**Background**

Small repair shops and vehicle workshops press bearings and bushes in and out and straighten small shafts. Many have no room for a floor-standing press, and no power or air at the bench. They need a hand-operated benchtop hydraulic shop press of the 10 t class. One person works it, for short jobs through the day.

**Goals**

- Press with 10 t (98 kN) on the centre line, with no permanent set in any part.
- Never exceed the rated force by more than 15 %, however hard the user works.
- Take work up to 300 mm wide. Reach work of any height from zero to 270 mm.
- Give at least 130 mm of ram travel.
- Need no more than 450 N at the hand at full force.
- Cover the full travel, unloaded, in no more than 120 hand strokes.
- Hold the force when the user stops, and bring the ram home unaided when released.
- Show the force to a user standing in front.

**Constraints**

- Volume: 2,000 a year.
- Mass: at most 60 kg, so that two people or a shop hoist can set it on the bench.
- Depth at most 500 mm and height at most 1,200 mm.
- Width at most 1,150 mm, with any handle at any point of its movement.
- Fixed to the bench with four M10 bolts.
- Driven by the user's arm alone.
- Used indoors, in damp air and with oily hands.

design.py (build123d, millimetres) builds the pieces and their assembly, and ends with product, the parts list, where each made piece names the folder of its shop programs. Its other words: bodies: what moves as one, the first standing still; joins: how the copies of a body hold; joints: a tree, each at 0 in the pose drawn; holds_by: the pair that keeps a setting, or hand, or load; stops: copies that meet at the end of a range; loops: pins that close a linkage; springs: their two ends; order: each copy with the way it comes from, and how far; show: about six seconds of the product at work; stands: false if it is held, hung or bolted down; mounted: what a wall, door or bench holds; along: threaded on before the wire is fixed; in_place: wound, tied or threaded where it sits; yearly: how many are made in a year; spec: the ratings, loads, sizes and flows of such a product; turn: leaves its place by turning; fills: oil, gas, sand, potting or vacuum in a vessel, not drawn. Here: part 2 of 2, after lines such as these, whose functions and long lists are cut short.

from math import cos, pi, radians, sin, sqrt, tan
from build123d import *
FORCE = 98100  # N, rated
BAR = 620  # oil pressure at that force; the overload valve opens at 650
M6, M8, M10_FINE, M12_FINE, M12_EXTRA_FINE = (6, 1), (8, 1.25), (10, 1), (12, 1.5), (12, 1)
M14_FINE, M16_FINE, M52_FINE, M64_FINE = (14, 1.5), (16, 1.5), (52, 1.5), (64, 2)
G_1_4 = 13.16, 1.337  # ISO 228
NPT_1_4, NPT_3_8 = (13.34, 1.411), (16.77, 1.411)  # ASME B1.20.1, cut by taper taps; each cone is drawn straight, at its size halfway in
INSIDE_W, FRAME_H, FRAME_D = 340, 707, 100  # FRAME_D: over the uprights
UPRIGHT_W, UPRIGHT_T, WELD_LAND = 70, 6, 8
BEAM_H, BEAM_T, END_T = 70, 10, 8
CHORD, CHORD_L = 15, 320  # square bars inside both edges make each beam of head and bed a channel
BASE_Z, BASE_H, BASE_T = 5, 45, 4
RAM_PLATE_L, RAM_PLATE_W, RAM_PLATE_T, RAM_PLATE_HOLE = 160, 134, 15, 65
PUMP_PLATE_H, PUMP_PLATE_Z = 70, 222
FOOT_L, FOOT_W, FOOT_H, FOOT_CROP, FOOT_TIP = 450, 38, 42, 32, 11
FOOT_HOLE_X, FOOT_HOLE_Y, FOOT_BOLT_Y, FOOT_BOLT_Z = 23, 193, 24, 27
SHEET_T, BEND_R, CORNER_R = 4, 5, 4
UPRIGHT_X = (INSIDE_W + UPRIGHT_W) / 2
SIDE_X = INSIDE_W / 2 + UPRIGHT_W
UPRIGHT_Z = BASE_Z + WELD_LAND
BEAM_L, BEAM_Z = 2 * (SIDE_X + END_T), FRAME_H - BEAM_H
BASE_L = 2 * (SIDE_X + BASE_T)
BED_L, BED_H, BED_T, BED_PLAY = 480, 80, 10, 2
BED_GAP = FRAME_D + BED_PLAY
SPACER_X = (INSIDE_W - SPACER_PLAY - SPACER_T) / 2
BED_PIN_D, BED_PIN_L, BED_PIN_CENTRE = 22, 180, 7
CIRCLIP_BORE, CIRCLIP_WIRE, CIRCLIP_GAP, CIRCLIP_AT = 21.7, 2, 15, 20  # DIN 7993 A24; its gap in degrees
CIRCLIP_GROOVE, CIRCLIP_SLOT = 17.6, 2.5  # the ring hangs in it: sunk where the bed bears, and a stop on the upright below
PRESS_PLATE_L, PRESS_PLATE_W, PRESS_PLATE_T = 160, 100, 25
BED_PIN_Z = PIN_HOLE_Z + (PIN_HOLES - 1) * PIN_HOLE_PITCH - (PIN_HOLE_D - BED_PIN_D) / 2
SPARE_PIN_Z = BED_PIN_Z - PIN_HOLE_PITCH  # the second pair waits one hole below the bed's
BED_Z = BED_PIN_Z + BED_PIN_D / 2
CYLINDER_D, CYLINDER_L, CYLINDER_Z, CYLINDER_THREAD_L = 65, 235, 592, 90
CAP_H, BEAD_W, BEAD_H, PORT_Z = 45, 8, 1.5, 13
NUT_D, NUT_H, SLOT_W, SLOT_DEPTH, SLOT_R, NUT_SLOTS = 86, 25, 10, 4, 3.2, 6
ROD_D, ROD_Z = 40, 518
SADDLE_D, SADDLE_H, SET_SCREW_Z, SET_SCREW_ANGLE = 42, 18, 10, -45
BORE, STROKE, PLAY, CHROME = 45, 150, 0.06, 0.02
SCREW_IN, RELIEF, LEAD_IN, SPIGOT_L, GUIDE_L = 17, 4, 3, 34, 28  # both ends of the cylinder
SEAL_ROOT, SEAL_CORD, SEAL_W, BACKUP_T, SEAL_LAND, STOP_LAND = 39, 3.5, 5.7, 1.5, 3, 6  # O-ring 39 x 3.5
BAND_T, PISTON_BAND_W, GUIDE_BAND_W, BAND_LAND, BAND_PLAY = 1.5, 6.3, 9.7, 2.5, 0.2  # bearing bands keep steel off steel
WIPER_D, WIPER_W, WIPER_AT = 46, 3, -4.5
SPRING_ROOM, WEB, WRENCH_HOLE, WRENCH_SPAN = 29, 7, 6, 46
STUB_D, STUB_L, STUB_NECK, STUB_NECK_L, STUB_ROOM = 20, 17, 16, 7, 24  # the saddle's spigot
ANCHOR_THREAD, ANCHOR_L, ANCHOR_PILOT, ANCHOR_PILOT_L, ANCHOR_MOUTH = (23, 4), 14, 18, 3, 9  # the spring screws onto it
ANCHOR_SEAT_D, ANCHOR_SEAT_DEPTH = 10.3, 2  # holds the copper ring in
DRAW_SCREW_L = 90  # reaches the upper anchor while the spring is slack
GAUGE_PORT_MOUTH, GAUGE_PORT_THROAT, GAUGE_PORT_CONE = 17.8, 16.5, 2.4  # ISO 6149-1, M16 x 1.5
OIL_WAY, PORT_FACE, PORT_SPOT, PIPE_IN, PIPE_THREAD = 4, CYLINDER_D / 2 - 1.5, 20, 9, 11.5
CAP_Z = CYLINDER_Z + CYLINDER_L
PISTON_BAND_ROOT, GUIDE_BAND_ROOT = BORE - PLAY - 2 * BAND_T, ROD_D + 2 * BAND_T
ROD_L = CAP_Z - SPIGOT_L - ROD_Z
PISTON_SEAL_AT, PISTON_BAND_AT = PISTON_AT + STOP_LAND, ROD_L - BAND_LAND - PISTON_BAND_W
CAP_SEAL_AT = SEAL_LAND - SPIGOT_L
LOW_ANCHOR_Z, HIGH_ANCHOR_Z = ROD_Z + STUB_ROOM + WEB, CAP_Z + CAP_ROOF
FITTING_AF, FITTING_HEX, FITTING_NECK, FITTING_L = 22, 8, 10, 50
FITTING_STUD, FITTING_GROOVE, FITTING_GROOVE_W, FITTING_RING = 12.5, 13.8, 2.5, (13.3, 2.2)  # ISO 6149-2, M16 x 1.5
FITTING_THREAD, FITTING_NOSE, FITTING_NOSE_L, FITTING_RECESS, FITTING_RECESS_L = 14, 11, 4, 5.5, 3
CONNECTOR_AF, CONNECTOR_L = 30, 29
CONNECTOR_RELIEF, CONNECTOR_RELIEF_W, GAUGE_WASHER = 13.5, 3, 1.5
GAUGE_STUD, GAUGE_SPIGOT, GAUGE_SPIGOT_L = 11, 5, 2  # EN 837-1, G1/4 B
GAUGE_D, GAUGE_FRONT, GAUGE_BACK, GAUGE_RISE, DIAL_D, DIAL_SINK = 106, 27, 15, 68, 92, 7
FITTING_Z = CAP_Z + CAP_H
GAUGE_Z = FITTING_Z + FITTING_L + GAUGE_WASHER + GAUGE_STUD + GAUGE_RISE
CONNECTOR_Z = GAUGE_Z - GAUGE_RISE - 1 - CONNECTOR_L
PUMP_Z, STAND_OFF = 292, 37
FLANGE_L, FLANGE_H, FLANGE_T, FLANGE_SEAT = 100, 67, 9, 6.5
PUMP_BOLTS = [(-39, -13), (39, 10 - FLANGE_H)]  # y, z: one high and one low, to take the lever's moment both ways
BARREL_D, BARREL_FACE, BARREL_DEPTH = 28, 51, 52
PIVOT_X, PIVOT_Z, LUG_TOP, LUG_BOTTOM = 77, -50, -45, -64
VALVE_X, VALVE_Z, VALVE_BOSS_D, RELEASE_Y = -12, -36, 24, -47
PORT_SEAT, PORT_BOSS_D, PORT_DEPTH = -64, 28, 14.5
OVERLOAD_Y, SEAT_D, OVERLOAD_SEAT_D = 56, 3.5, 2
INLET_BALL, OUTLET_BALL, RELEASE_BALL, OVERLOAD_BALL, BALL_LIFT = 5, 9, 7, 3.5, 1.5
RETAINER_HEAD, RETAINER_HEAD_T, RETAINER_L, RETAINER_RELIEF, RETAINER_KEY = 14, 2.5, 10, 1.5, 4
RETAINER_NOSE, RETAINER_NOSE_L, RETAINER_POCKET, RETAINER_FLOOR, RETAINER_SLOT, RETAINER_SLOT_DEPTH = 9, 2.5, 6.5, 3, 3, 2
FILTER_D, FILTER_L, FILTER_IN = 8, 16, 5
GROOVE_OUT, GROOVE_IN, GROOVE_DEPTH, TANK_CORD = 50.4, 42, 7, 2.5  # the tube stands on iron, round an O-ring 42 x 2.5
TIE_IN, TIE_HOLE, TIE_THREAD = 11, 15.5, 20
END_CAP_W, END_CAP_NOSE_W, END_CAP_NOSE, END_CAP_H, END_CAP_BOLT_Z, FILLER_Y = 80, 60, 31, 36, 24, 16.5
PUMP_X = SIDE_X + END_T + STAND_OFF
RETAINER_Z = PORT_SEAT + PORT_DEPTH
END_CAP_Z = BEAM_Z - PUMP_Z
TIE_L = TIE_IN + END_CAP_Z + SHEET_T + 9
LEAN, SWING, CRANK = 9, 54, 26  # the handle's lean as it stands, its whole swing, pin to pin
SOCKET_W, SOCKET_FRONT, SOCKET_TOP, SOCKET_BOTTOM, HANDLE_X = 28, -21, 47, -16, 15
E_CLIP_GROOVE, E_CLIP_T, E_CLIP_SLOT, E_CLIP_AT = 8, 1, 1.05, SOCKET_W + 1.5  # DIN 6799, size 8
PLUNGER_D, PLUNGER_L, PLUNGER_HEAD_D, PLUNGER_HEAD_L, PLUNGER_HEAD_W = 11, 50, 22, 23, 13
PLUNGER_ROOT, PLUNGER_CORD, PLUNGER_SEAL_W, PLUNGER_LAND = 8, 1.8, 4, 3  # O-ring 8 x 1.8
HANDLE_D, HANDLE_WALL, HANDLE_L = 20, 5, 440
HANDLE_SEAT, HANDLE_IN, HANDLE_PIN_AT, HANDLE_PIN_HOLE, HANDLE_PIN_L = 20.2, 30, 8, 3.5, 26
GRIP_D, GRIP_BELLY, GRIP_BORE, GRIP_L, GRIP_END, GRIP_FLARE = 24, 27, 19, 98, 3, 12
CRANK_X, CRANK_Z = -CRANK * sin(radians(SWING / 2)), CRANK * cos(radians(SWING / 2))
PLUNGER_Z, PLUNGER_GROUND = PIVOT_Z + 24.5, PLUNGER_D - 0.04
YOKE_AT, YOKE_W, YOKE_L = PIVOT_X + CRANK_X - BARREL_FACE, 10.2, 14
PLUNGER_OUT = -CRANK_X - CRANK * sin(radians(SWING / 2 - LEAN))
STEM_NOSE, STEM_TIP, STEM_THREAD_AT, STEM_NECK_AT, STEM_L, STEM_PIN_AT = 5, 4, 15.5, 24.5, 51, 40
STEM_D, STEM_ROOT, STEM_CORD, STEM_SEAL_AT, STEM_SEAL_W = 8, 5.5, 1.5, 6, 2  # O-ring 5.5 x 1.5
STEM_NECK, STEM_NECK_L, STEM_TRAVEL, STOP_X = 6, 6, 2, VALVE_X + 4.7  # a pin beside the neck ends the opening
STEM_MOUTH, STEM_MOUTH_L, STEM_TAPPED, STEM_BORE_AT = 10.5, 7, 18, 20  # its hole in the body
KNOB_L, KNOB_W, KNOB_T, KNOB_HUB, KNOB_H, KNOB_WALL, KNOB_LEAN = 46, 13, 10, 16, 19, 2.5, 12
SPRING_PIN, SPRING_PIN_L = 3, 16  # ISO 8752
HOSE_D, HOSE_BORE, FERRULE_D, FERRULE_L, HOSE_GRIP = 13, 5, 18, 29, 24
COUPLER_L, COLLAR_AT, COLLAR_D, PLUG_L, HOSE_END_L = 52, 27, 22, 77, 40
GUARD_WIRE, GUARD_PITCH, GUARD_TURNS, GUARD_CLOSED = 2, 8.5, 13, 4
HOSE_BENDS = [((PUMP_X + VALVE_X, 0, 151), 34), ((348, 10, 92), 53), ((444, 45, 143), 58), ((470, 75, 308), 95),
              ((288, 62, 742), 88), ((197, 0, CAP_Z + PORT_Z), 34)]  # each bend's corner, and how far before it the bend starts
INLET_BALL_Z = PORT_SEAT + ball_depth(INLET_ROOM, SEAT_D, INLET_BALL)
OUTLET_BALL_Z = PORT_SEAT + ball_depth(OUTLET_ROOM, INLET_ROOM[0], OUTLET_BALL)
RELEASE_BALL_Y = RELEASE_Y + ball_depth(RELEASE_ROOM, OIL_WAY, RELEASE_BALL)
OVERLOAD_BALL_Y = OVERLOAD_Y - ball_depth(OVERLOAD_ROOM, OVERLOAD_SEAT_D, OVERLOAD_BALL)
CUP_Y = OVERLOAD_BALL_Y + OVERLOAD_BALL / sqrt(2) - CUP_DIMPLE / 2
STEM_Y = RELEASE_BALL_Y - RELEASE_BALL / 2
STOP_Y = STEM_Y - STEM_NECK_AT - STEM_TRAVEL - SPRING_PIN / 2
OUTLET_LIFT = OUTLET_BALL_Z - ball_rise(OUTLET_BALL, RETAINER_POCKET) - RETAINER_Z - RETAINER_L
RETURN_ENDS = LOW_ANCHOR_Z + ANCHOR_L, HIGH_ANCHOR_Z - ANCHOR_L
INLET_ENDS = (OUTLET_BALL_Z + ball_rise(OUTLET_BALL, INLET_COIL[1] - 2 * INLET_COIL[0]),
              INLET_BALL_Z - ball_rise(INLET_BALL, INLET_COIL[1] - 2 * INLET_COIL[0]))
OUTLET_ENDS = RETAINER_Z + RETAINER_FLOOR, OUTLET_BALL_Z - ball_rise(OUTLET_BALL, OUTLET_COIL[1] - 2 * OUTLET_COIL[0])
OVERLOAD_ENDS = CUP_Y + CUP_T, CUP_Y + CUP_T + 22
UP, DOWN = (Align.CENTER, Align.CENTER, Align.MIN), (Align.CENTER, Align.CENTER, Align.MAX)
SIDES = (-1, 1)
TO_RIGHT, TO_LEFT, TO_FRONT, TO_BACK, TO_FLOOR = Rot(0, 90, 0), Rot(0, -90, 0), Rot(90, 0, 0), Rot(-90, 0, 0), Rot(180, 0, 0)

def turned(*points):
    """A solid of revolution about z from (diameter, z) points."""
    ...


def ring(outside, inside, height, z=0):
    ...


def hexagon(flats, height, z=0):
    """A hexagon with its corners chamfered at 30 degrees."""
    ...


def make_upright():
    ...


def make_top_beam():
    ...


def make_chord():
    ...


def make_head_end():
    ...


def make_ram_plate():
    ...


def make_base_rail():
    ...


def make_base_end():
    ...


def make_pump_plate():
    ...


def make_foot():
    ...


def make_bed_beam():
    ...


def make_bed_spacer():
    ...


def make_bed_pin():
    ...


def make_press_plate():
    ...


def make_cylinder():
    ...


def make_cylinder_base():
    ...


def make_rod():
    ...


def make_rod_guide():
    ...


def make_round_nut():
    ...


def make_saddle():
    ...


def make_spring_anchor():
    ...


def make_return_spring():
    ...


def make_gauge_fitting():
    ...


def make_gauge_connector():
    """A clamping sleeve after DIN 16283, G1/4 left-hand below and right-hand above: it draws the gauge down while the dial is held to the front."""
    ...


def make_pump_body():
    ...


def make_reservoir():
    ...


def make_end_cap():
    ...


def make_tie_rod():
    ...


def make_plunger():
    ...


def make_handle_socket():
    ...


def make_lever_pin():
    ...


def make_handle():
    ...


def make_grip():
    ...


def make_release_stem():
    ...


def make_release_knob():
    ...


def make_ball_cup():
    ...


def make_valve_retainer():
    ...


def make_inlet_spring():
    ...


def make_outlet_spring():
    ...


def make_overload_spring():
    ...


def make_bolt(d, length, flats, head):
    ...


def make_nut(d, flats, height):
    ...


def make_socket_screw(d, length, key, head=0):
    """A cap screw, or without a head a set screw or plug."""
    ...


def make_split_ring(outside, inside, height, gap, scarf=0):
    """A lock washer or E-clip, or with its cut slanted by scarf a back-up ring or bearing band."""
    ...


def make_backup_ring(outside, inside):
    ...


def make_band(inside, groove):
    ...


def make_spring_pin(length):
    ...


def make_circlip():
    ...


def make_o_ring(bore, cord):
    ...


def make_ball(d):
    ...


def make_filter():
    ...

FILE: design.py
def make_filler_screw():
    with BuildPart() as screw:
        add(turned((M10_FINE[0], -8), (M10_FINE[0], 0), (14, 0), (14, 3)))
        with BuildSketch(Plane.XY.offset(3)):
            RegularPolygon(2.5, 6, major_radius=False)
        extrude(amount=-5, mode=Mode.SUBTRACT)
        Hole(0.5)  # the breather, which shuts against oil, is drawn as a hole
    return screw.part


# The gauge's pieces have their origin on the dial's axis, with z toward the viewer.

def make_gauge_socket():
    with BuildPart() as socket:
        with Locations(Pos(0, -GAUGE_RISE) * TO_BACK):
            Box(14, 14, GAUGE_RISE, align=UP)
            Cylinder(G_1_4[0] / 2, GAUGE_STUD, align=DOWN)
            Cylinder(GAUGE_SPIGOT / 2, GAUGE_STUD + GAUGE_SPIGOT_L, align=DOWN)
            Cylinder(1.5, GAUGE_STUD + GAUGE_SPIGOT_L, align=DOWN, mode=Mode.SUBTRACT)
        Cylinder(GAUGE_D / 2 - 3, GAUGE_D, mode=Mode.SUBTRACT)
    return socket.part


def make_gauge_case():
    with BuildPart() as case:
        add(turned((GAUGE_D - 6, -GAUGE_BACK), (GAUGE_D - 6, GAUGE_FRONT - 12), (GAUGE_D, GAUGE_FRONT - 12), (GAUGE_D, GAUGE_FRONT)))
        fillet(case.edges().group_by(Axis.Z)[0] + case.edges().group_by(Axis.Z)[-1], 4)
        add([turned((DIAL_D, GAUGE_FRONT - DIAL_SINK), (DIAL_D, GAUGE_FRONT)), make_gauge_window()], mode=Mode.SUBTRACT)
    return case.part


def make_gauge_dial():
    with BuildPart() as dial:
        with BuildSketch(Plane.XY.offset(GAUGE_FRONT - DIAL_SINK)):
            Circle(DIAL_D / 2)
            with PolarLocations(37, 61, -45, 270, endpoint=True):
                Rectangle(4, 0.7, mode=Mode.SUBTRACT)
            with PolarLocations(35, 13, -45, 270, endpoint=True):
                Rectangle(8, 1.6, mode=Mode.SUBTRACT)
        extrude(amount=0.5)
    return dial.part


def make_gauge_pointer():
    with BuildPart() as pointer:
        with BuildSketch(Plane.XY.offset(GAUGE_FRONT - DIAL_SINK + 0.7)):
            Circle(5)
            Polygon((-3, -14), (3, -14), (0.7, 36), (-0.7, 36), align=None, rotation=135)
        extrude(amount=0.5)
    return pointer.part


def make_gauge_window():
    return turned((DIAL_D + 2, GAUGE_FRONT - 3), (DIAL_D + 2, GAUGE_FRONT - 1))


def make_coupler():
    face = COUPLER_L - 2 * PIPE_IN
    with BuildPart() as coupler:  # the seal in its face is left off
        add(turned((NPT_1_4[0], -PIPE_IN), (NPT_1_4[0], 5), (12, 6), (12, face - 4), (16, face - 4), (16, face)))
        add(hexagon(14, 8, COLLAR_AT - 9))
        Hole(OIL_WAY / 2)
    return coupler.part


def make_coupler_collar():
    with BuildPart() as collar:  # turns on the coupler, and draws the hose's plug in without twisting it
        add(turned((COLLAR_D - 2, COLLAR_AT), (COLLAR_D, COLLAR_AT + 1), (COLLAR_D, COUPLER_L - 1), (COLLAR_D - 2, COUPLER_L)))
        add(make_coupler(), mode=Mode.SUBTRACT)
        with Locations((0, 0, COUPLER_L)):
            CounterBoreHole(OIL_WAY / 2, M14_FINE[0] / 2, 2 * PIPE_IN)
    return collar.part


def make_hose_end(thread, stud, flats, hexagon_at, length):
    """A crimped end: threaded stud, hexagon, stem and ferrule."""
    with BuildPart() as end:
        add(turned((thread[0], -stud), (thread[0], hexagon_at), (12, hexagon_at), (12, length - FERRULE_L), (FERRULE_D - 2, length - FERRULE_L),
                   (FERRULE_D, length - FERRULE_L + 1), (FERRULE_D, length)))
        add(hexagon(flats, 10 - hexagon_at, hexagon_at))
        with Locations((0, 0, length)):
            CounterBoreHole(OIL_WAY / 2, HOSE_D / 2, HOSE_GRIP)
    return end.part


HOSE_START = Vector(PUMP_X + VALVE_X, 0, PUMP_Z + PORT_SEAT - HOSE_END_L)
HOSE_END = Vector(PORT_FACE + COUPLER_L + PLUG_L, 0, CAP_Z + PORT_Z)


def hose_path(tuck=0):
    """The hose's centre line from the pump's ferrule, tucked so far into each ferrule."""
    corners = [HOSE_START + (0, 0, tuck), *[Vector(corner) for corner, _ in HOSE_BENDS], HOSE_END - (tuck, 0, 0)]
    here = corners[0]
    with BuildLine() as path:
        for corner, onward, (_, reach) in zip(corners[1:], corners[2:], HOSE_BENDS):
            straight = Line(here, corner - (corner - here).normalized() * reach)
            here = TangentArc(straight @ 1, corner + (onward - corner).normalized() * reach, tangent=straight % 1) @ 1
        Line(here, corners[-1])
    return Pos(-HOSE_START) * path.wire()


def make_hose():
    path = hose_path(HOSE_GRIP)
    with BuildPart() as hose:
        with BuildSketch(Plane.XY.offset(HOSE_GRIP)):
            Circle(HOSE_D / 2)
            Circle(HOSE_BORE / 2, mode=Mode.SUBTRACT)
        sweep(path=path)
    return hose.part


def make_hose_guard(at_ram):
    """A wire coil round the hose's first or last stretch, its far turns wound close."""
    path, points, steps = hose_path(), [], 8
    for i in range((GUARD_TURNS + GUARD_CLOSED) * steps + 1):
        turn = i / steps
        along = (GUARD_WIRE / 2 + min(turn, GUARD_TURNS) * GUARD_PITCH + max(turn - GUARD_TURNS, 0) * 1.4 * GUARD_WIRE) / path.length
        share = 1 - along if at_ram else along
        across = (path % share).cross(Vector(0, 1, 0)).normalized()
        out = across * cos(2 * pi * turn) + (path % share).cross(across) * sin(2 * pi * turn)
        points.append(path @ share + out * (HOSE_D + GUARD_WIRE) / 2)
    with BuildPart() as guard:
        with BuildLine():
            wire = Spline(points)
        with BuildSketch(Plane(wire @ 0, z_dir=wire % 0)):
            Circle(GUARD_WIRE / 2)
        sweep(is_frenet=True)
    return guard.part


if __name__ == "__main__":
    across = Location(Plane.YZ)  # a plate that stands across the frame, its thickness toward +x
    foot_bolts = [Rot(0, 0, a) * Pos(SIDE_X, s * FOOT_BOLT_Y, FOOT_BOLT_Z) * TO_LEFT for a in (180, 0) for s in SIDES]
    bed_pins = [Pos(s * UPRIGHT_X, -BED_PIN_L / 2, z) * TO_BACK for z in (BED_PIN_Z, SPARE_PIN_Z) for s in SIDES]
    rod = Pos(0, 0, ROD_Z) * Rot(0, 0, SET_SCREW_ANGLE)
    gauge = Pos(0, 0, GAUGE_Z) * TO_FRONT
    port = Pos(PORT_FACE, 0, CAP_Z + PORT_Z) * TO_RIGHT
    pump = Pos(PUMP_X, 0, PUMP_Z)
    checks = pump * Pos(VALVE_X, 0, 0)
    valves = checks * Pos(0, 0, VALVE_Z) * TO_BACK
    stem = checks * Pos(0, STEM_Y, VALVE_Z) * Rot(0, KNOB_LEAN, 0) * TO_FRONT
    plunger = pump * Pos(BARREL_FACE + PLUNGER_OUT, 0, PLUNGER_Z) * TO_RIGHT
    lever = pump * Pos(PIVOT_X, 0, PIVOT_Z) * Rot(0, LEAN, 0)
    lever_pins = [lever * Pos(x, -SOCKET_W / 2, z) * TO_BACK for x, z in ((0, 0), (CRANK_X, CRANK_Z))]
    handle = lever * Pos(HANDLE_X, 0, SOCKET_TOP - HANDLE_IN)
    lid = pump * Pos(0, 0, END_CAP_Z + SHEET_T)
    pump_bolts = [pump * Pos(FLANGE_SEAT - STAND_OFF, y, z) * TO_RIGHT for y, z in PUMP_BOLTS]
    pump_bolts += [pump * Pos(SHEET_T - STAND_OFF, 0, END_CAP_Z + END_CAP_BOLT_Z) * TO_RIGHT]
    press_plate, round_nut, anchor = make_press_plate(), make_round_nut(), make_spring_anchor()
    ram_seal, ram_backup = make_o_ring(SEAL_ROOT, SEAL_CORD), make_backup_ring(BORE, SEAL_ROOT)
    anchor_seal = rod * Pos(0, 0, STUB_ROOM + ANCHOR_SEAT_DEPTH - 1)

    assembly = Compound(children=[
        *[Pos(s * UPRIGHT_X, y, UPRIGHT_Z) * TO_FRONT * make_upright() for s in SIDES for y in (UPRIGHT_T - FRAME_D / 2, FRAME_D / 2)],  # Upright
        *[Pos(0, s * (FRAME_D + BEAM_T) / 2, BEAM_Z + BEAM_H / 2) * make_top_beam() for s in SIDES],  # Top beam
        *[Pos(0, s * (FRAME_D - CHORD) / 2, BEAM_Z + z) * make_chord() for s in SIDES for z in (CHORD / 2, BEAM_H - CHORD / 2)],  # Head chord
        *[Pos(x, 0, BEAM_Z) * across * make_head_end() for x in (-SIDE_X - END_T, SIDE_X)],  # Head end
        Pos(0, 0, BEAM_Z - RAM_PLATE_T) * make_ram_plate(),  # Ram plate-1
        *[Pos(0, s * (FRAME_D + BASE_T) / 2, BASE_Z + BASE_H / 2) * make_base_rail() for s in SIDES],  # Base rail
        *[Pos(x, 0, BASE_Z) * across * make_base_end() for x in (-SIDE_X - BASE_T, SIDE_X)],  # Base end
        Pos(SIDE_X, 0, PUMP_PLATE_Z) * across * make_pump_plate(),  # Pump plate-1
        *[Rot(0, 0, a) * Pos(BASE_L / 2, 0, 0) * make_foot() for a in (180, 0)],  # Foot
        *[at * Pos(0, 0, -BASE_T - SHEET_T) * TO_FLOOR * make_bolt(10, 25, 16, 6.4) for at in foot_bolts],  # Foot bolt
        *[at * ring(20, 10.5, 2) for at in foot_bolts],  # Foot washer
        *[at * Pos(0, 0, 2) * make_split_ring(18.1, 10.2, 2.2, 0.5) for at in foot_bolts],  # Lock washer
        *[at * Pos(0, 0, 4.2) * make_nut(10, 16, 8.4) for at in foot_bolts],  # Foot nut
        *[at * make_bed_pin() for at in bed_pins],  # Bed pin
        *[Pos(0, 0, (CIRCLIP_GROOVE - CIRCLIP_BORE) / 2) * at * Pos(0, 0, CIRCLIP_AT) * make_circlip() for at in bed_pins],  # Circlip
        *[Pos(0, s * (BED_GAP + BED_T) / 2, BED_Z + BED_H / 2) * make_bed_beam() for s in SIDES],  # Bed beam
        *[Pos(0, s * (BED_GAP - CHORD) / 2, BED_Z + z) * make_chord() for s in SIDES for z in (CHORD / 2, BED_H - CHORD / 2)],  # Bed chord
        *[Pos(s * SPACER_X, 0, BED_Z + BED_H / 2) * Rot(0, 0, 90) * make_bed_spacer() for s in SIDES],  # Bed spacer
        Pos(0, 0, BED_Z + BED_H + PRESS_PLATE_T) * Rot(0, 180, 0) * press_plate,  # Press plate-1
        Pos(0, 0, BED_Z + BED_H) * press_plate,  # Press plate-2

        Pos(0, 0, CYLINDER_Z) * make_cylinder(),  # Cylinder-1
        Pos(0, 0, CAP_Z) * make_cylinder_base(),  # Cylinder base-1
        Pos(0, 0, CYLINDER_Z) * make_rod_guide(),  # Rod guide-1
        Pos(0, 0, CYLINDER_Z) * make_band(ROD_D, GUIDE_BAND_W),  # Guide band-1
        Pos(0, 0, CYLINDER_Z + WIPER_AT) * ring(WIPER_D, ROD_D - 0.6, WIPER_W),  # Rod wiper-1
        Pos(0, 0, BEAM_Z + CHORD) * round_nut,  # Round nut-1
        Pos(0, 0, BEAM_Z - RAM_PLATE_T - NUT_H) * round_nut,  # Round nut-2
        rod * make_rod(),  # Rod-1
        rod * Pos(0, 0, PISTON_BAND_AT) * make_band(PISTON_BAND_ROOT, PISTON_BAND_W),  # Piston band-1
        rod * Pos(0, 0, PISTON_SEAL_AT) * ram_backup,  # Ram back-up ring-1
        rod * Pos(0, 0, PISTON_SEAL_AT + (SEAL_W + BACKUP_T) / 2) * ram_seal,  # Ram O-ring-1
        Pos(0, 0, CAP_Z + CAP_SEAL_AT + SEAL_W - BACKUP_T) * ram_backup,  # Ram back-up ring-2
        Pos(0, 0, CAP_Z + CAP_SEAL_AT + (SEAL_W - BACKUP_T) / 2) * ram_seal,  # Ram O-ring-2
        rod * make_saddle(),  # Saddle-1
        rod * Pos(STUB_NECK / 2 + 10, 0, SET_SCREW_Z) * TO_RIGHT * make_socket_screw(6, 10, 3),  # Saddle screw-1
        Pos(0, 0, LOW_ANCHOR_Z) * anchor,  # Spring anchor-1
        Pos(0, 0, HIGH_ANCHOR_Z) * TO_FLOOR * anchor,  # Spring anchor-2
        anchor_seal * ring(10, 6.2, 1),  # Anchor seal-1
        anchor_seal * TO_FLOOR * make_socket_screw(6, 16, 5, head=10),  # Anchor screw-1
        Pos(0, 0, HIGH_ANCHOR_Z + WEB) * make_socket_screw(6, DRAW_SCREW_L, 5, head=10),  # Draw screw-1
        Pos(0, 0, RETURN_ENDS[0]) * make_return_spring(),  # Return spring-1

        Pos(0, 0, FITTING_Z - FITTING_RING[1] / 2) * make_o_ring(*FITTING_RING),  # Fitting seal-1
        Pos(0, 0, FITTING_Z) * make_gauge_fitting(),  # Gauge fitting-1
        Pos(0, 0, CONNECTOR_Z) * make_gauge_connector(),  # Gauge connector-1
        Pos(0, 0, FITTING_Z + FITTING_L) * ring(9.5, 5.2, GAUGE_WASHER),  # Gauge washer-1
        gauge * make_gauge_socket(),  # Gauge socket-1
        gauge * make_gauge_case(),  # Gauge case-1
        gauge * make_gauge_dial(),  # Gauge dial-1
        gauge * make_gauge_pointer(),  # Gauge pointer-1
        gauge * make_gauge_window(),  # Gauge window-1

        pump * make_pump_body(),  # Pump body-1
        checks * Pos(0, 0, INLET_BALL_Z) * make_ball(INLET_BALL),  # Inlet ball-1
        checks * Pos(0, 0, INLET_ENDS[0]) * make_inlet_spring(),  # Inlet spring-1
        checks * Pos(0, 0, OUTLET_BALL_Z) * make_ball(OUTLET_BALL),  # Outlet ball-1
        checks * Pos(0, 0, OUTLET_ENDS[0]) * make_outlet_spring(),  # Outlet spring-1
        checks * Pos(0, 0, RETAINER_Z) * make_valve_retainer(),  # Valve retainer-1
        checks * Pos(0, 0, -FILTER_IN) * make_filter(),  # Intake filter-1
        valves * Pos(0, 0, OVERLOAD_BALL_Y) * make_ball(OVERLOAD_BALL),  # Overload ball-1
        valves * Pos(0, 0, CUP_Y) * make_ball_cup(),  # Ball cup-1
        valves * Pos(0, 0, OVERLOAD_ENDS[0]) * make_overload_spring(),  # Overload spring-1
        valves * Pos(0, 0, OVERLOAD_ENDS[1] + 8) * make_socket_screw(12, 8, 6),  # Overload screw-1
        valves * Pos(0, 0, OVERLOAD_Y) * make_socket_screw(12, 10, 6),  # Overload plug-1
        valves * Pos(0, 0, RELEASE_BALL_Y) * make_ball(RELEASE_BALL),  # Release ball-1
        stem * make_release_stem(),  # Release stem-1
        stem * Pos(0, 0, STEM_SEAL_AT + STEM_SEAL_W / 2) * make_o_ring(STEM_ROOT, STEM_CORD),  # Stem O-ring-1
        stem * Pos(0, 0, STEM_L + KNOB_WALL - KNOB_T) * make_release_knob(),  # Release knob-1
        stem * Pos(0, 0, STEM_PIN_AT) * TO_RIGHT * make_spring_pin(SPRING_PIN_L),  # Knob pin-1
        pump * Pos(STOP_X, STOP_Y, VALVE_Z) * make_spring_pin(SPRING_PIN_L),  # Stop pin-1
        plunger * make_plunger(),  # Plunger-1
        plunger * Pos(0, 0, PLUNGER_LAND - PLUNGER_L + PLUNGER_SEAL_W - BACKUP_T) * make_backup_ring(PLUNGER_D, PLUNGER_ROOT),  # Plunger back-up ring-1
        plunger * Pos(0, 0, PLUNGER_LAND - PLUNGER_L + (PLUNGER_SEAL_W - BACKUP_T) / 2) * make_o_ring(PLUNGER_ROOT, PLUNGER_CORD),  # Plunger O-ring-1
        lever * make_handle_socket(),  # Handle socket-1
        *[at * make_lever_pin() for at in lever_pins],  # Lever pin
        *[at * Pos(0, 0, E_CLIP_AT) * make_split_ring(16, E_CLIP_GROOVE, E_CLIP_T, 6.5) for at in lever_pins],  # E-clip
        handle * make_handle(),  # Handle-1
        handle * Pos(0, 0, HANDLE_PIN_AT) * TO_RIGHT * make_spring_pin(HANDLE_PIN_L),  # Handle pin-1
        handle * Pos(0, 0, HANDLE_L + GRIP_END - GRIP_L) * make_grip(),  # Grip-1
        pump * Pos(0, 0, TANK_CORD / 2 - GROOVE_DEPTH) * make_o_ring(GROOVE_IN, TANK_CORD),  # Reservoir seal-1
        pump * Pos(0, 0, -GROOVE_DEPTH) * make_reservoir(),  # Reservoir-1
        pump * Pos(0, 0, -TIE_IN) * make_tie_rod(),  # Tie rod-1
        pump * Pos(0, 0, END_CAP_Z) * make_end_cap(),  # End cap-1
        lid * ring(12, 8.2, 1),  # Cap seal-1
        lid * Pos(0, FILLER_Y) * ring(14, 10.2, 1),  # Filler seal-1
        lid * Pos(0, 0, 1) * make_nut(8, 13, 6.8),  # Tie nut-1
        lid * Pos(0, FILLER_Y, 1) * make_filler_screw(),  # Filler screw-1
        *[at * ring(16, 8.4, 1.6) for at in pump_bolts],  # Pump washer
        *[at * Pos(0, 0, 1.6) * make_bolt(8, 16, 13, 5.3) for at in pump_bolts],  # Pump bolt

        port * make_coupler(),  # Coupler-1
        port * make_coupler_collar(),  # Coupler collar-1
        port * Pos(0, 0, COUPLER_L) * make_hose_end(M14_FINE, 2 * PIPE_IN, 17, 0, PLUG_L),  # Hose plug-1
        checks * Pos(0, 0, PORT_SEAT) * TO_FLOOR * make_hose_end(NPT_3_8, PIPE_IN, 19, 3, HOSE_END_L),  # Hose end-1
        Pos(HOSE_START) * make_hose(),  # Hose-1
        Pos(HOSE_START) * make_hose_guard(at_ram=False),  # Lower hose guard-1
        Pos(HOSE_START) * make_hose_guard(at_ram=True),  # Upper hose guard-1
    ])


# ---- The product

def made(name, material, finish, *threads, folder=None):
    return {name: {"folder": folder or name.lower().replace(" ", "_"), "material": material, "finish": finish, "threads": list(threads)}}


def bought(name, material, finish, grams, *threads, **more):
    return {"bought": name, "material": material, "finish": finish, "grams": grams, "threads": list(threads), **more}


def thread(male, size, start, end, **more):
    """A thread between two points, or two heights on the z axis."""
    start, end = [p if isinstance(p, tuple) else (0, 0, p) for p in (start, end)]
    return {"male": male, "d": size[0], "pitch": size[1], "from": start, "to": end, **more}


def copies(name, *numbers):
    return [f"{name}-{n}" for n in numbers]


def put(way, travel, *names):
    return {"put": list(names), "from": way, "travel": travel}


def on_pump(x, y, z):
    return [PUMP_X + x, y, PUMP_Z + z]


def slide(name, at, axis, low, high, on="frame", **more):
    return {"name": name, "type": "slide", "on": on, "moves": name, "at": at, "axis": axis, "range": [low, high], **more}


# C45 is bought cold-drawn or tempered (yield 430 MPa), 42CrMo4 tempered (650), and the iron is EN-GJS-500-7 (320)
S235, S355, C45, ALLOY, IRON = "mild steel S235", "structural steel S355", "steel C45", "alloy steel 42CrMo4", "ductile iron"
GREY, BLACK, BLACKENED, ZINC = "#707274 paint", "black paint", "blackened steel", "zinc steel"
RIGHT, LEFT, BACK, FRONT, ABOVE, BELOW = [1, 0, 0], [-1, 0, 0], [0, 1, 0], [0, -1, 0], [0, 0, 1], [0, 0, -1]
ALONG_HANDLE = [sin(radians(LEAN)), 0, cos(radians(LEAN))]
ACROSS_HANDLE = [cos(radians(LEAN)), 0, -sin(radians(LEAN))]
MALE, FEMALE = True, False
HARD_NBR = "rubber NBR, 90 Shore A"
BED_LOWEST, BED_HIGHEST = BASE_Z + BASE_H - BED_Z, BEAM_Z - RAM_PLATE_T - NUT_H - BED_Z - BED_H
RELEASE_OPEN = 360 * STEM_TRAVEL / M10_FINE[1]
SHORT_PIN = bought("slotted spring pin ISO 8752 3 x 16, heavy duty, 6.32 kN", "spring steel", BLACKENED, 0.5, flexible=True)
COUPLER = "screw coupler socket with swivel collar, 1/4 NPT male, 700 bar"
GAUGE = "pressure gauge 100, stainless case, 0 to 1000 bar, scale in tonnes, G1/4 below"
HOSE = "hydraulic jack hose DN5, 700 bar, 1150 mm, with coil guards, 3/8 NPT end and coupler plug"

product = {
    "name": "Benchtop hydraulic shop press, 10 t",
    "yearly": 2000,
    "pieces": {
        **made("Upright", S355, GREY), **made("Top beam", S355, GREY), **made("Head end", S355, GREY), **made("Ram plate", S355, GREY),
        **made("Base rail", S235, GREY), **made("Base end", S355, GREY), **made("Pump plate", S355, GREY), **made("Foot", S235, GREY),
        **made("Bed beam", S355, BLACK), **made("Bed spacer", S355, BLACK), **made("Bed pin", ALLOY, ZINC), **made("Press plate", ALLOY, BLACK),
        **made("Head chord", S355, GREY, folder="chord"), **made("Bed chord", S355, BLACK, folder="chord"),
        **made("Cylinder", ALLOY, GREY, thread(MALE, M64_FINE, 0, CYLINDER_THREAD_L), thread(FEMALE, M52_FINE, 0, SCREW_IN),
               thread(FEMALE, M52_FINE, CYLINDER_L, CYLINDER_L - SCREW_IN)),
        **made("Cylinder base", C45, GREY, thread(MALE, M52_FINE, -RELIEF, -SCREW_IN), thread(FEMALE, M16_FINE, CAP_H - GAUGE_PORT_CONE, CAP_H - FITTING_STUD - 2.5)),
        **made("Rod guide", ALLOY, BLACKENED, thread(MALE, M52_FINE, RELIEF, SCREW_IN)),
        **made("Round nut", C45, BLACKENED, thread(FEMALE, M64_FINE, 0, NUT_H)),
        **made("Rod", ALLOY, "chrome"), **made("Saddle", C45, BLACKENED),
        **made("Spring anchor", C45, "steel", thread(MALE, ANCHOR_THREAD, 0, ANCHOR_L)), **made("Return spring", "spring steel", "steel"),
        **made("Gauge fitting", C45, ZINC, thread(MALE, M16_FINE, -FITTING_GROOVE_W, -FITTING_STUD),
               thread(MALE, G_1_4, FITTING_L - FITTING_NOSE_L - FITTING_THREAD, FITTING_L - FITTING_NOSE_L, left=True)),
        **made("Gauge connector", C45, BLACKENED, thread(FEMALE, G_1_4, 0, (CONNECTOR_L - CONNECTOR_RELIEF_W) / 2, left=True),
               thread(FEMALE, G_1_4, CONNECTOR_L, (CONNECTOR_L + CONNECTOR_RELIEF_W) / 2)),
        **made("Pump body", IRON, GREY, thread(FEMALE, M8, 0, -TIE_IN - 2),
               thread(FEMALE, M12_EXTRA_FINE, (VALVE_X, 0, RETAINER_Z), (VALVE_X, 0, RETAINER_Z + RETAINER_L)),
               thread(FEMALE, M10_FINE, (VALVE_X, RELEASE_Y + STEM_MOUTH_L, VALVE_Z), (VALVE_X, RELEASE_Y + STEM_TAPPED, VALVE_Z))),
        **made("Valve retainer", C45, "steel", thread(MALE, M12_EXTRA_FINE, RETAINER_RELIEF, RETAINER_L - RETAINER_NOSE_L)),
        **made("Inlet spring", "spring steel", "steel"), **made("Outlet spring", "spring steel", "steel"),
        **made("Overload spring", "spring steel", "steel"), **made("Ball cup", C45, "steel"),
        **made("Release stem", C45, ZINC, thread(MALE, M10_FINE, STEM_THREAD_AT, STEM_NECK_AT)),
        **made("Release knob", "PA6-GF30", "black plastic"), **made("Plunger", ALLOY, "steel"), **made("Lever pin", ALLOY, BLACKENED),
        **made("Handle socket", IRON, GREY), **made("Handle", C45, BLACK), **made("Grip", "rubber NBR", "black rubber"),
        **made("Reservoir", S235, GREY), **made("End cap", S235, GREY),
        **made("Tie rod", C45, "steel", thread(MALE, M8, 0, TIE_THREAD), thread(MALE, M8, TIE_L - TIE_THREAD, TIE_L)),
        "Foot bolt": {"bought": "ISO4017 M10x25"}, "Foot washer": {"bought": "ISO7089 M10"}, "Foot nut": {"bought": "ISO4032 M10"},
        "Pump bolt": {"bought": "ISO4017 M8x16"}, "Pump washer": {"bought": "ISO7089 M8"}, "Tie nut": {"bought": "ISO4032 M8"},
        "Saddle screw": {"bought": "ISO4026 M6x10"}, "Anchor screw": {"bought": "ISO4762 M6x16"}, "E-clip": {"bought": "DIN6799 8"},
        "Draw screw": bought("socket cap screw M6 x 90, threaded to the head, class 8.8", "steel", BLACKENED, 17, thread(MALE, M6, 0, -DRAW_SCREW_L)),
        "Inlet ball": {"bought": "BALL 5"}, "Outlet ball": {"bought": "BALL 9"}, "Release ball": {"bought": "BALL 7"}, "Overload ball": {"bought": "BALL 3.5"},
        "Ram O-ring": {"bought": "ORING 39x3.5", "material": HARD_NBR}, "Plunger O-ring": {"bought": "ORING 8x1.8", "material": HARD_NBR},
        "Fitting seal": {"bought": "ORING 13.3x2.2", "material": HARD_NBR}, "Stem O-ring": {"bought": "ORING 5.5x1.5"},
        "Ram back-up ring": bought("scarf-cut back-up ring 39 x 45 x 1.5, nylon", "PA6", "white plastic", 0.7, flexible=True),
        "Plunger back-up ring": bought("scarf-cut back-up ring 8 x 11 x 1.5, nylon", "PA6", "white plastic", 0.1, flexible=True),
        "Piston band": bought("split piston guide ring 42 x 45 x 6.1, fabric laminate", "phenolic laminate", "brown plastic", 1.6, flexible=True),
        "Guide band": bought("split rod guide ring 40 x 43 x 9.5, fabric laminate", "phenolic laminate", "brown plastic", 2.4, flexible=True),
        "Rod wiper": bought("oiled felt ring 40 x 46 x 3", "felt", "grey felt", 0.5),  # the room under the piston breathes through it
        "Lock washer": bought("spring lock washer M10, DIN 127 B, 10.2 x 18.1 x 2.2", ZINC, ZINC, 2.6),
        "Circlip": bought("round wire circlip DIN 7993 A24, wire 2", "spring steel", ZINC, 1.8),
        "Knob pin": SHORT_PIN, "Stop pin": SHORT_PIN,
        "Handle pin": bought("slotted spring pin ISO 8752 3 x 26, heavy duty, 6.32 kN", "spring steel", BLACKENED, 0.9, flexible=True),
        "Anchor seal": bought("flat sealing ring DIN 7603 6 x 10 x 1, copper, for M6", "copper, annealed", "copper", 0.4),
        "Cap seal": bought("flat sealing ring DIN 7603 8 x 12 x 1, copper, for M8", "copper, annealed", "copper", 0.5),
        "Filler seal": bought("flat sealing ring DIN 7603 10 x 14 x 1, copper, for M10", "copper, annealed", "copper", 0.6),
        "Gauge washer": bought("gauge sealing washer EN 837-1 G1/4, 5.2 x 9.5 x 1.5, copper", "copper", "copper", 0.7),
        "Reservoir seal": {"bought": "ORING 42x2.5"},
        "Intake filter": bought("push-in intake strainer 8 x 16, brass gauze", "brass", "brass", 2),
        "Filler screw": bought("filler screw with breather valve M10x1, hexagon socket 5", "steel", ZINC, 7, thread(MALE, M10_FINE, 0, -8)),
        "Overload screw": bought("set screw DIN 913 M12x1.5 x 8", "steel", BLACKENED, 6, thread(MALE, M12_FINE, 0, -8)),
        "Overload plug": bought("taper screw plug DIN906 M12x1.5, steel, hexagon socket 6", S235, BLACKENED, 7, thread(MALE, M12_FINE, 0, -10)),
        "Gauge socket": bought(GAUGE, "stainless steel 316", "stainless steel", 50, thread(MALE, G_1_4, (0, -GAUGE_RISE, 0), (0, -GAUGE_RISE - GAUGE_STUD, 0))),
        "Gauge case": bought(GAUGE, "stainless steel 304", "stainless steel", 380),
        "Gauge dial": bought(GAUGE, "aluminium", BLACK, 8),
        "Gauge pointer": bought(GAUGE, "aluminium", "white paint", 1),
        "Gauge window": bought(GAUGE, "PC", "clear", 15),
        "Coupler": bought(COUPLER, "steel", ZINC, 40, thread(MALE, NPT_1_4, 5, -PIPE_IN)),
        "Coupler collar": bought(COUPLER, "steel", ZINC, 40, thread(FEMALE, M14_FINE, COUPLER_L, COUPLER_L - 2 * PIPE_IN)),
        "Hose plug": bought(HOSE, "steel", ZINC, 100, thread(MALE, M14_FINE, 0, -2 * PIPE_IN)),
        "Hose end": bought(HOSE, "steel", ZINC, 75, thread(MALE, NPT_3_8, 3, -PIPE_IN)),
        "Hose": bought(HOSE, "rubber NBR with wire braid", "black rubber", 330, flexible=True),
        "Lower hose guard": bought(HOSE, "spring steel", ZINC, 20, flexible=True),
        "Upper hose guard": bought(HOSE, "spring steel", ZINC, 20, flexible=True),
    },
    "bodies": {  # the lever's pins are free to turn in the socket, and the overload screw is set once, on the test stand
        "frame": [],
        "bed": copies("Bed beam", 1, 2) + copies("Bed chord", 1, 2, 3, 4) + copies("Bed spacer", 1, 2),
        "left pin": ["Bed pin-1", "Circlip-1"], "right pin": ["Bed pin-2", "Circlip-2"],
        "left spare pin": ["Bed pin-3", "Circlip-3"], "right spare pin": ["Bed pin-4", "Circlip-4"],
        "left plate": ["Press plate-1"], "right plate": ["Press plate-2"],
        "ram": ["Rod-1", "Piston band-1", "Ram back-up ring-1", "Ram O-ring-1", "Saddle-1", "Saddle screw-1", "Spring anchor-1", "Anchor seal-1", "Anchor screw-1"],
        "lever": ["Handle socket-1", "Handle-1", "Handle pin-1", "Grip-1", *copies("Lever pin", 1, 2), *copies("E-clip", 1, 2)],
        "plunger": ["Plunger-1", "Plunger back-up ring-1", "Plunger O-ring-1"],
        "release": ["Release stem-1", "Stem O-ring-1", "Release knob-1", "Knob pin-1"],
        "release ball": ["Release ball-1"], "inlet": ["Inlet ball-1"], "outlet": ["Outlet ball-1"], "overload": ["Overload ball-1", "Ball cup-1"],
        "pointer": ["Gauge pointer-1"],
    },
    "joins": [  # all welds are MIG fillets, made in a jig; their beads are left off
        *[[f"Upright-{n}", f"{bar}-{2 - n % 2}", "weld"] for n in (1, 2, 3, 4) for bar in ("Top beam", "Base rail")],
        *[[f"{end}-{m}", f"{bar}-{n}", "weld"] for end, bar in (("Head end", "Top beam"), ("Base end", "Base rail"), ("Bed spacer", "Bed beam"))
          for m in (1, 2) for n in (1, 2)],
        *[[f"{chord}-{n}", f"{beam}-{(n + 1) // 2}", "weld"] for chord, beam in (("Head chord", "Top beam"), ("Bed chord", "Bed beam")) for n in (1, 2, 3, 4)],
        *[["Ram plate-1", bar, "weld"] for bar in copies("Top beam", 1, 2) + copies("Head chord", 1, 3)],
        *[["Pump plate-1", upright, "weld"] for upright in copies("Upright", 3, 4)],
        ["Reservoir-1", "End cap-1", "weld"],
        ["Grip-1", "Handle-1", "press"], ["Intake filter-1", "Pump body-1", "press"],
        ["Knob pin-1", "Release stem-1", "press"], ["Knob pin-1", "Release knob-1", "press"],  # spring pins are drawn as fitted
        ["Stop pin-1", "Pump body-1", "press"], ["Handle pin-1", "Handle socket-1", "press"],
        *[[f"Circlip-{n}", f"Bed pin-{n}", "snap"] for n in (1, 2, 3, 4)],
    ],

    "joints": [
        slide("ram", [0, 0, CYLINDER_Z], BELOW, 0, STROKE, holds_by="load"),  # it can also be twisted against its spring
        {"name": "lever", "type": "hinge", "on": "frame", "moves": "lever", "at": on_pump(PIVOT_X, 0, PIVOT_Z), "axis": BACK,
         "range": [-LEAN, SWING - LEAN], "holds_by": "posed"},  # let go, it sinks against the oil's drag to its outer stop
        slide("plunger", on_pump(BARREL_FACE, 0, PLUNGER_Z), RIGHT, -PLUNGER_OUT, -2 * CRANK_X - PLUNGER_OUT),
        {"name": "release", "type": "screw", "on": "frame", "moves": "release", "at": on_pump(VALVE_X, RELEASE_Y, VALVE_Z), "axis": FRONT,
         "pitch": M10_FINE[1], "range": [0, RELEASE_OPEN]},
        # The inlet and overload balls' ranges are their working lifts, which the flow ends and no stop
        slide("release ball", on_pump(VALVE_X, RELEASE_BALL_Y, VALVE_Z), FRONT, 0, BALL_LIFT, holds_by="load", after={"release": 540}),
        slide("inlet", on_pump(VALVE_X, 0, INLET_BALL_Z), BELOW, 0, BALL_LIFT, holds_by="load"),
        slide("outlet", on_pump(VALVE_X, 0, OUTLET_BALL_Z), BELOW, 0, OUTLET_LIFT, holds_by="load"),
        slide("overload", on_pump(VALVE_X, OVERLOAD_BALL_Y, VALVE_Z), BACK, 0, 1, holds_by="load"),
        {"name": "pointer", "type": "hinge", "on": "frame", "moves": "pointer", "at": [0, DIAL_SINK - GAUGE_FRONT, GAUGE_Z], "axis": BACK,
         "range": [0, 270], "holds_by": "load"},
        slide("left pin", [-UPRIGHT_X, 0, BED_PIN_Z], FRONT, 0, BED_PIN_L, loose=True),
        slide("right pin", [UPRIGHT_X, 0, BED_PIN_Z], FRONT, 0, BED_PIN_L, loose=True),
        slide("left spare pin", [-UPRIGHT_X, 0, SPARE_PIN_Z], FRONT, 0, BED_PIN_L, loose=True),
        slide("right spare pin", [UPRIGHT_X, 0, SPARE_PIN_Z], FRONT, 0, BED_PIN_L, loose=True),
        # One pair of pins carries the bed, at one of three heights. It is shifted an end at a time, with a pin below each end;
        # that is simplified here to a level slide with both pairs out
        slide("bed", [0, 0, BED_Z], ABOVE, BED_LOWEST, BED_HIGHEST,
              after={"left pin": BED_PIN_L, "right pin": BED_PIN_L, "left spare pin": BED_PIN_L, "right spare pin": BED_PIN_L},
              holds_by=["Bed pin-1", "Bed beam-1"]),
        slide("left plate", [-PRESS_PLATE_W / 2, 0, BED_Z + BED_H], FRONT, 0, PRESS_PLATE_L, on="bed", loose=True),
        slide("right plate", [PRESS_PLATE_W / 2, 0, BED_Z + BED_H], FRONT, 0, PRESS_PLATE_L, on="bed", loose=True),
    ],
    "loops": [{"between": ["plunger", "lever"], "type": "slot", "along": ABOVE, "axis": BACK,
               "at": on_pump(BARREL_FACE + PLUNGER_OUT + YOKE_AT, 0, PIVOT_Z + CRANK * cos(radians(SWING / 2 - LEAN)))}],
    "stops": [
        {"joint": "ram", "at": 0, "between": ["Rod-1", "Cylinder base-1"]},
        {"joint": "ram", "at": STROKE, "between": ["Rod-1", "Rod guide-1"]},
        {"joint": "lever", "at": -LEAN, "between": ["Plunger-1", "Pump body-1"]},
        {"joint": "lever", "at": SWING - LEAN, "between": ["Handle socket-1", "Pump body-1"]},
        {"joint": "release", "at": 0, "between": ["Release stem-1", "Release ball-1"]},
        {"joint": "release", "at": RELEASE_OPEN, "between": ["Release stem-1", "Stop pin-1"]},
        {"joint": "outlet", "at": OUTLET_LIFT, "between": ["Outlet ball-1", "Valve retainer-1"]},
        {"joint": "bed", "at": BED_LOWEST, "between": ["Bed beam-1", "Base rail-1"]},
        {"joint": "bed", "at": BED_HIGHEST, "between": ["Bed chord-2", "Round nut-2"]},
    ],
    "springs": [
        {"copy": "Return spring-1", "from": ["ram", [0, 0, RETURN_ENDS[0]]], "to": ["frame", [0, 0, RETURN_ENDS[1]]]},
        {"copy": "Inlet spring-1", "from": ["outlet", on_pump(VALVE_X, 0, INLET_ENDS[0])], "to": ["inlet", on_pump(VALVE_X, 0, INLET_ENDS[1])]},
        {"copy": "Outlet spring-1", "from": ["frame", on_pump(VALVE_X, 0, OUTLET_ENDS[0])], "to": ["outlet", on_pump(VALVE_X, 0, OUTLET_ENDS[1])]},
        {"copy": "Overload spring-1", "from": ["overload", on_pump(VALVE_X, OVERLOAD_ENDS[0], VALVE_Z)], "to": ["frame", on_pump(VALVE_X, OVERLOAD_ENDS[1], VALVE_Z)]},
    ],
    "order": [  # pipe threads get sealant; the base, guide, retainer and the anchor, draw, saddle and overload screws get thread lock
        # The frame; the bed is welded and coated apart, goes in aslant and is swung level
        *[{"group": f"{beam} {n}", "steps": [{"put": [f"{beam}-{n}"]}, put(way, 30, *copies(chord, 2 * n - 1, 2 * n))]}
          for beam, chord in (("Top beam", "Head chord"), ("Bed beam", "Bed chord")) for n, way in ((1, BACK), (2, FRONT))],
        {"put": ["Base rail-1"]}, put(BACK, 50, *copies("Base end", 1, 2)), put(BACK, 50, "Base rail-2"), put(ABOVE, 60, *copies("Upright", 1, 2, 3, 4)),
        put(FRONT, 30, "@Top beam 1"), put(BACK, 30, "@Top beam 2"), put(ABOVE, 80, *copies("Head end", 1, 2)),
        put(BELOW, 30, "Ram plate-1"), put(RIGHT, 30, "Pump plate-1"),
        {"group": "bed", "steps": [{"put": ["@Bed beam 1"]}, put(BACK, 30, *copies("Bed spacer", 1, 2)), put(BACK, 30, "@Bed beam 2")]},
        {**put(FRONT, 150, "@bed"), "turn": {"at": [0, 0, BED_Z + BED_H / 2], "axis": BACK, "angle": 60}},
        put(FRONT, BED_PIN_L, *copies("Bed pin", 1, 2, 3, 4)), put(FRONT, 30, *copies("Circlip", 1, 2, 3, 4)),
        put(LEFT, 30, "Foot-1"), put(LEFT, 45, *copies("Foot bolt", 1, 2)), put(RIGHT, 30, "Foot-2"), put(RIGHT, 45, *copies("Foot bolt", 3, 4)),
        *[put(way, 30, *copies(name, *pair)) for name in ("Foot washer", "Lock washer", "Foot nut") for way, pair in ((RIGHT, (1, 2)), (LEFT, (3, 4)))],
        # The ram. The spring is screwed onto its anchors on the bench and goes in slack; the draw screw stretches it through the gauge port
        {"group": "spring", "steps": [{"put": ["Spring anchor-1"]}, put(ABOVE, 20, "Return spring-1"), put(ABOVE, 20, "Spring anchor-2")]},
        {"group": "rod", "steps": [
            {"put": ["Rod-1"]}, put(ABOVE, 25, "Ram back-up ring-1"), put(ABOVE, 25, "Ram O-ring-1"), put(ABOVE, 20, "Piston band-1"),
            put(ABOVE, ROD_L, "@spring"), put(BELOW, 40, "Anchor seal-1"), put(BELOW, 50, "Anchor screw-1")]},
        {"group": "guide", "steps": [{"put": ["Rod guide-1"]}, put(BELOW, 20, "Guide band-1"), put(BELOW, 20, "Rod wiper-1")]},
        {"group": "base", "steps": [{"put": ["Cylinder base-1"]}, put(BELOW, 20, "Ram back-up ring-2"), put(BELOW, 20, "Ram O-ring-2")]},
        {"group": "ram", "steps": [
            {"put": ["Cylinder-1"]}, put(BELOW, 40, "@guide"), put(ABOVE, 320, "@rod"), put(ABOVE, 70, "@base"), put(ABOVE, 120, "Draw screw-1"),
            put(BELOW, 30, "Saddle-1"), put([cos(radians(SET_SCREW_ANGLE)), sin(radians(SET_SCREW_ANGLE)), 0], 30, "Saddle screw-1")]},
        # The upper nut drops in between the left uprights and slides along the chords
        {"put": ["Round nut-1"], "path": [[NUT_D / 2 + 4 - SIDE_X, 0, 0], [0, 0, BEAM_H]]},
        put(ABOVE, 210, "@ram"), put(BELOW, 130, "Round nut-2"),
        {"group": "fitting", "steps": [{"put": ["Gauge fitting-1"]}, put(BELOW, 20, "Fitting seal-1")]},
        put(ABOVE, 20, "@fitting"), put(ABOVE, 20, "Gauge connector-1"), put(ABOVE, 20, "Gauge washer-1"),
        put(ABOVE, 20, "Gauge socket-1", "Gauge case-1", "Gauge dial-1", "Gauge pointer-1", "Gauge window-1"), put(RIGHT, 20, "Coupler-1", "Coupler collar-1"),
        # The pump. Each ball is struck once to coin its seat
        {"group": "tank", "steps": [{"put": ["Reservoir-1"]}, put(ABOVE, 20, "End cap-1")]},
        {"group": "stem", "steps": [
            {"put": ["Release stem-1"]}, put(BACK, 10, "Stem O-ring-1"), put(FRONT, 25, "Release knob-1"),
            put([cos(radians(KNOB_LEAN)), 0, -sin(radians(KNOB_LEAN))], 20, "Knob pin-1")]},
        {"group": "plunger", "steps": [{"put": ["Plunger-1"]}, put(LEFT, 12, "Plunger back-up ring-1"), put(LEFT, 12, "Plunger O-ring-1")]},
        {"group": "pump", "steps": [
            {"put": ["Pump body-1"]},
            *[put(BACK, 60, f"{name}-1") for name in ("Overload ball", "Ball cup", "Overload spring", "Overload screw", "Overload plug")],
            *[put(BELOW, 60, f"{name}-1") for name in ("Inlet ball", "Inlet spring", "Outlet ball", "Outlet spring", "Valve retainer")],
            put(FRONT, 50, "Release ball-1"), put(FRONT, 50, "@stem"), put(ABOVE, 25, "Stop pin-1"),
            put(ABOVE, 20, "Intake filter-1"), put(ABOVE, 30, "Reservoir seal-1"), put(ABOVE, 30, "Tie rod-1"), put(ABOVE, TIE_L, "@tank"),
            *[put(ABOVE, 40, f"{name}-1") for name in ("Cap seal", "Tie nut", "Filler seal", "Filler screw")],
            put(RIGHT, 80, "@plunger"), put(RIGHT, 60, "Handle socket-1"), put(FRONT, 40, *copies("Lever pin", 1, 2)),
            put([-cos(radians(LEAN)), 0, sin(radians(LEAN))], 12, *copies("E-clip", 1, 2))]},
        put(RIGHT, 60, "@pump"), put(RIGHT, 30, *copies("Pump washer", 1, 2, 3)), put(RIGHT, 30, *copies("Pump bolt", 1, 2, 3)),
        put(ALONG_HANDLE, 40, "Handle-1"), put(ACROSS_HANDLE, 30, "Handle pin-1"), put(ALONG_HANDLE, GRIP_L, "Grip-1"),
        # The hose comes as one unit: it is screwed into the pump while it hangs free, then bent up to the coupler
        put(BELOW, 20, "Hose end-1"), {"put": ["Hose-1", "Lower hose guard-1", "Upper hose guard-1"], "in_place": "threaded"}, put(RIGHT, 30, "Hose plug-1"),
        put(FRONT, 180, "Press plate-1"), put(FRONT, 180, "Press plate-2"),
    ],
    "show": [
        *[step for n in (1, 2, 3) for step in (
            {"move": {"lever": SWING - LEAN}, "seconds": 0.6},
            {"move": {"lever": -LEAN, "ram": STROKE * n / 3, "pointer": 167 if n == 3 else 0}, "seconds": 0.7})],
        {"move": {"release": 540, "release ball": BALL_LIFT, "pointer": 0}, "seconds": 0.7},
        {"move": {"ram": 0, "lever": 0}, "seconds": 1.2},
        {"move": {"release": 0, "release ball": 0}, "seconds": 0.5},
    ],
    "stands": False, "mounted": copies("Foot", 1, 2),
    "fills": [{"in": "Reservoir-1", "of": "mineral oil", "litres": 0.5}],
    "spec": {
        "size": [None, FOOT_L, 1070], "grams": 54600,
        "mates": [["Gauge connector-1", "G1/4 port"], ["Cylinder base-1", "1/4 NPT"], ["Pump body-1", "3/8 NPT"]],
        "work": [{"drive": "lever", "by": "arm", "out": "plunger", "travel": -2 * CRANK_X, "newtons": BAR / 10 * pi * PLUNGER_D**2 / 4},
                 {"drive": "ram", "by": "fluid", "out": "ram", "travel": STROKE, "newtons": FORCE, "rated": BAR / 10 * pi * BORE**2 / 4}],
        "loads": [{"on": "Press plate-1", "newtons": FORCE / 2, "way": BELOW}, {"on": "Press plate-2", "newtons": FORCE / 2, "way": BELOW},
                  {"on": "Saddle-1", "newtons": FORCE, "way": ABOVE}, {"in": "Cylinder-1", "bar": BAR}],
        "flows": [
            {"of": "mineral oil", "bar": BAR, "in": [0, 0, CAP_Z - 100], "out": on_pump(12, 0, 30),
             "open": {"release": 540, "release ball": BALL_LIFT}, "shut": {"release": 0, "release ball": 0}},
            {"of": "mineral oil", "bar": BAR, "in": on_pump(0, 0, PLUNGER_Z), "out": [0, 0, CAP_Z - 100], "open": {"outlet": BALL_LIFT}, "shut": {"outlet": 0}},
            {"of": "mineral oil", "bar": 1, "in": on_pump(12, 0, 30), "out": on_pump(0, 0, PLUNGER_Z), "open": {"inlet": BALL_LIFT}, "shut": {"inlet": 0}}],
    },
}
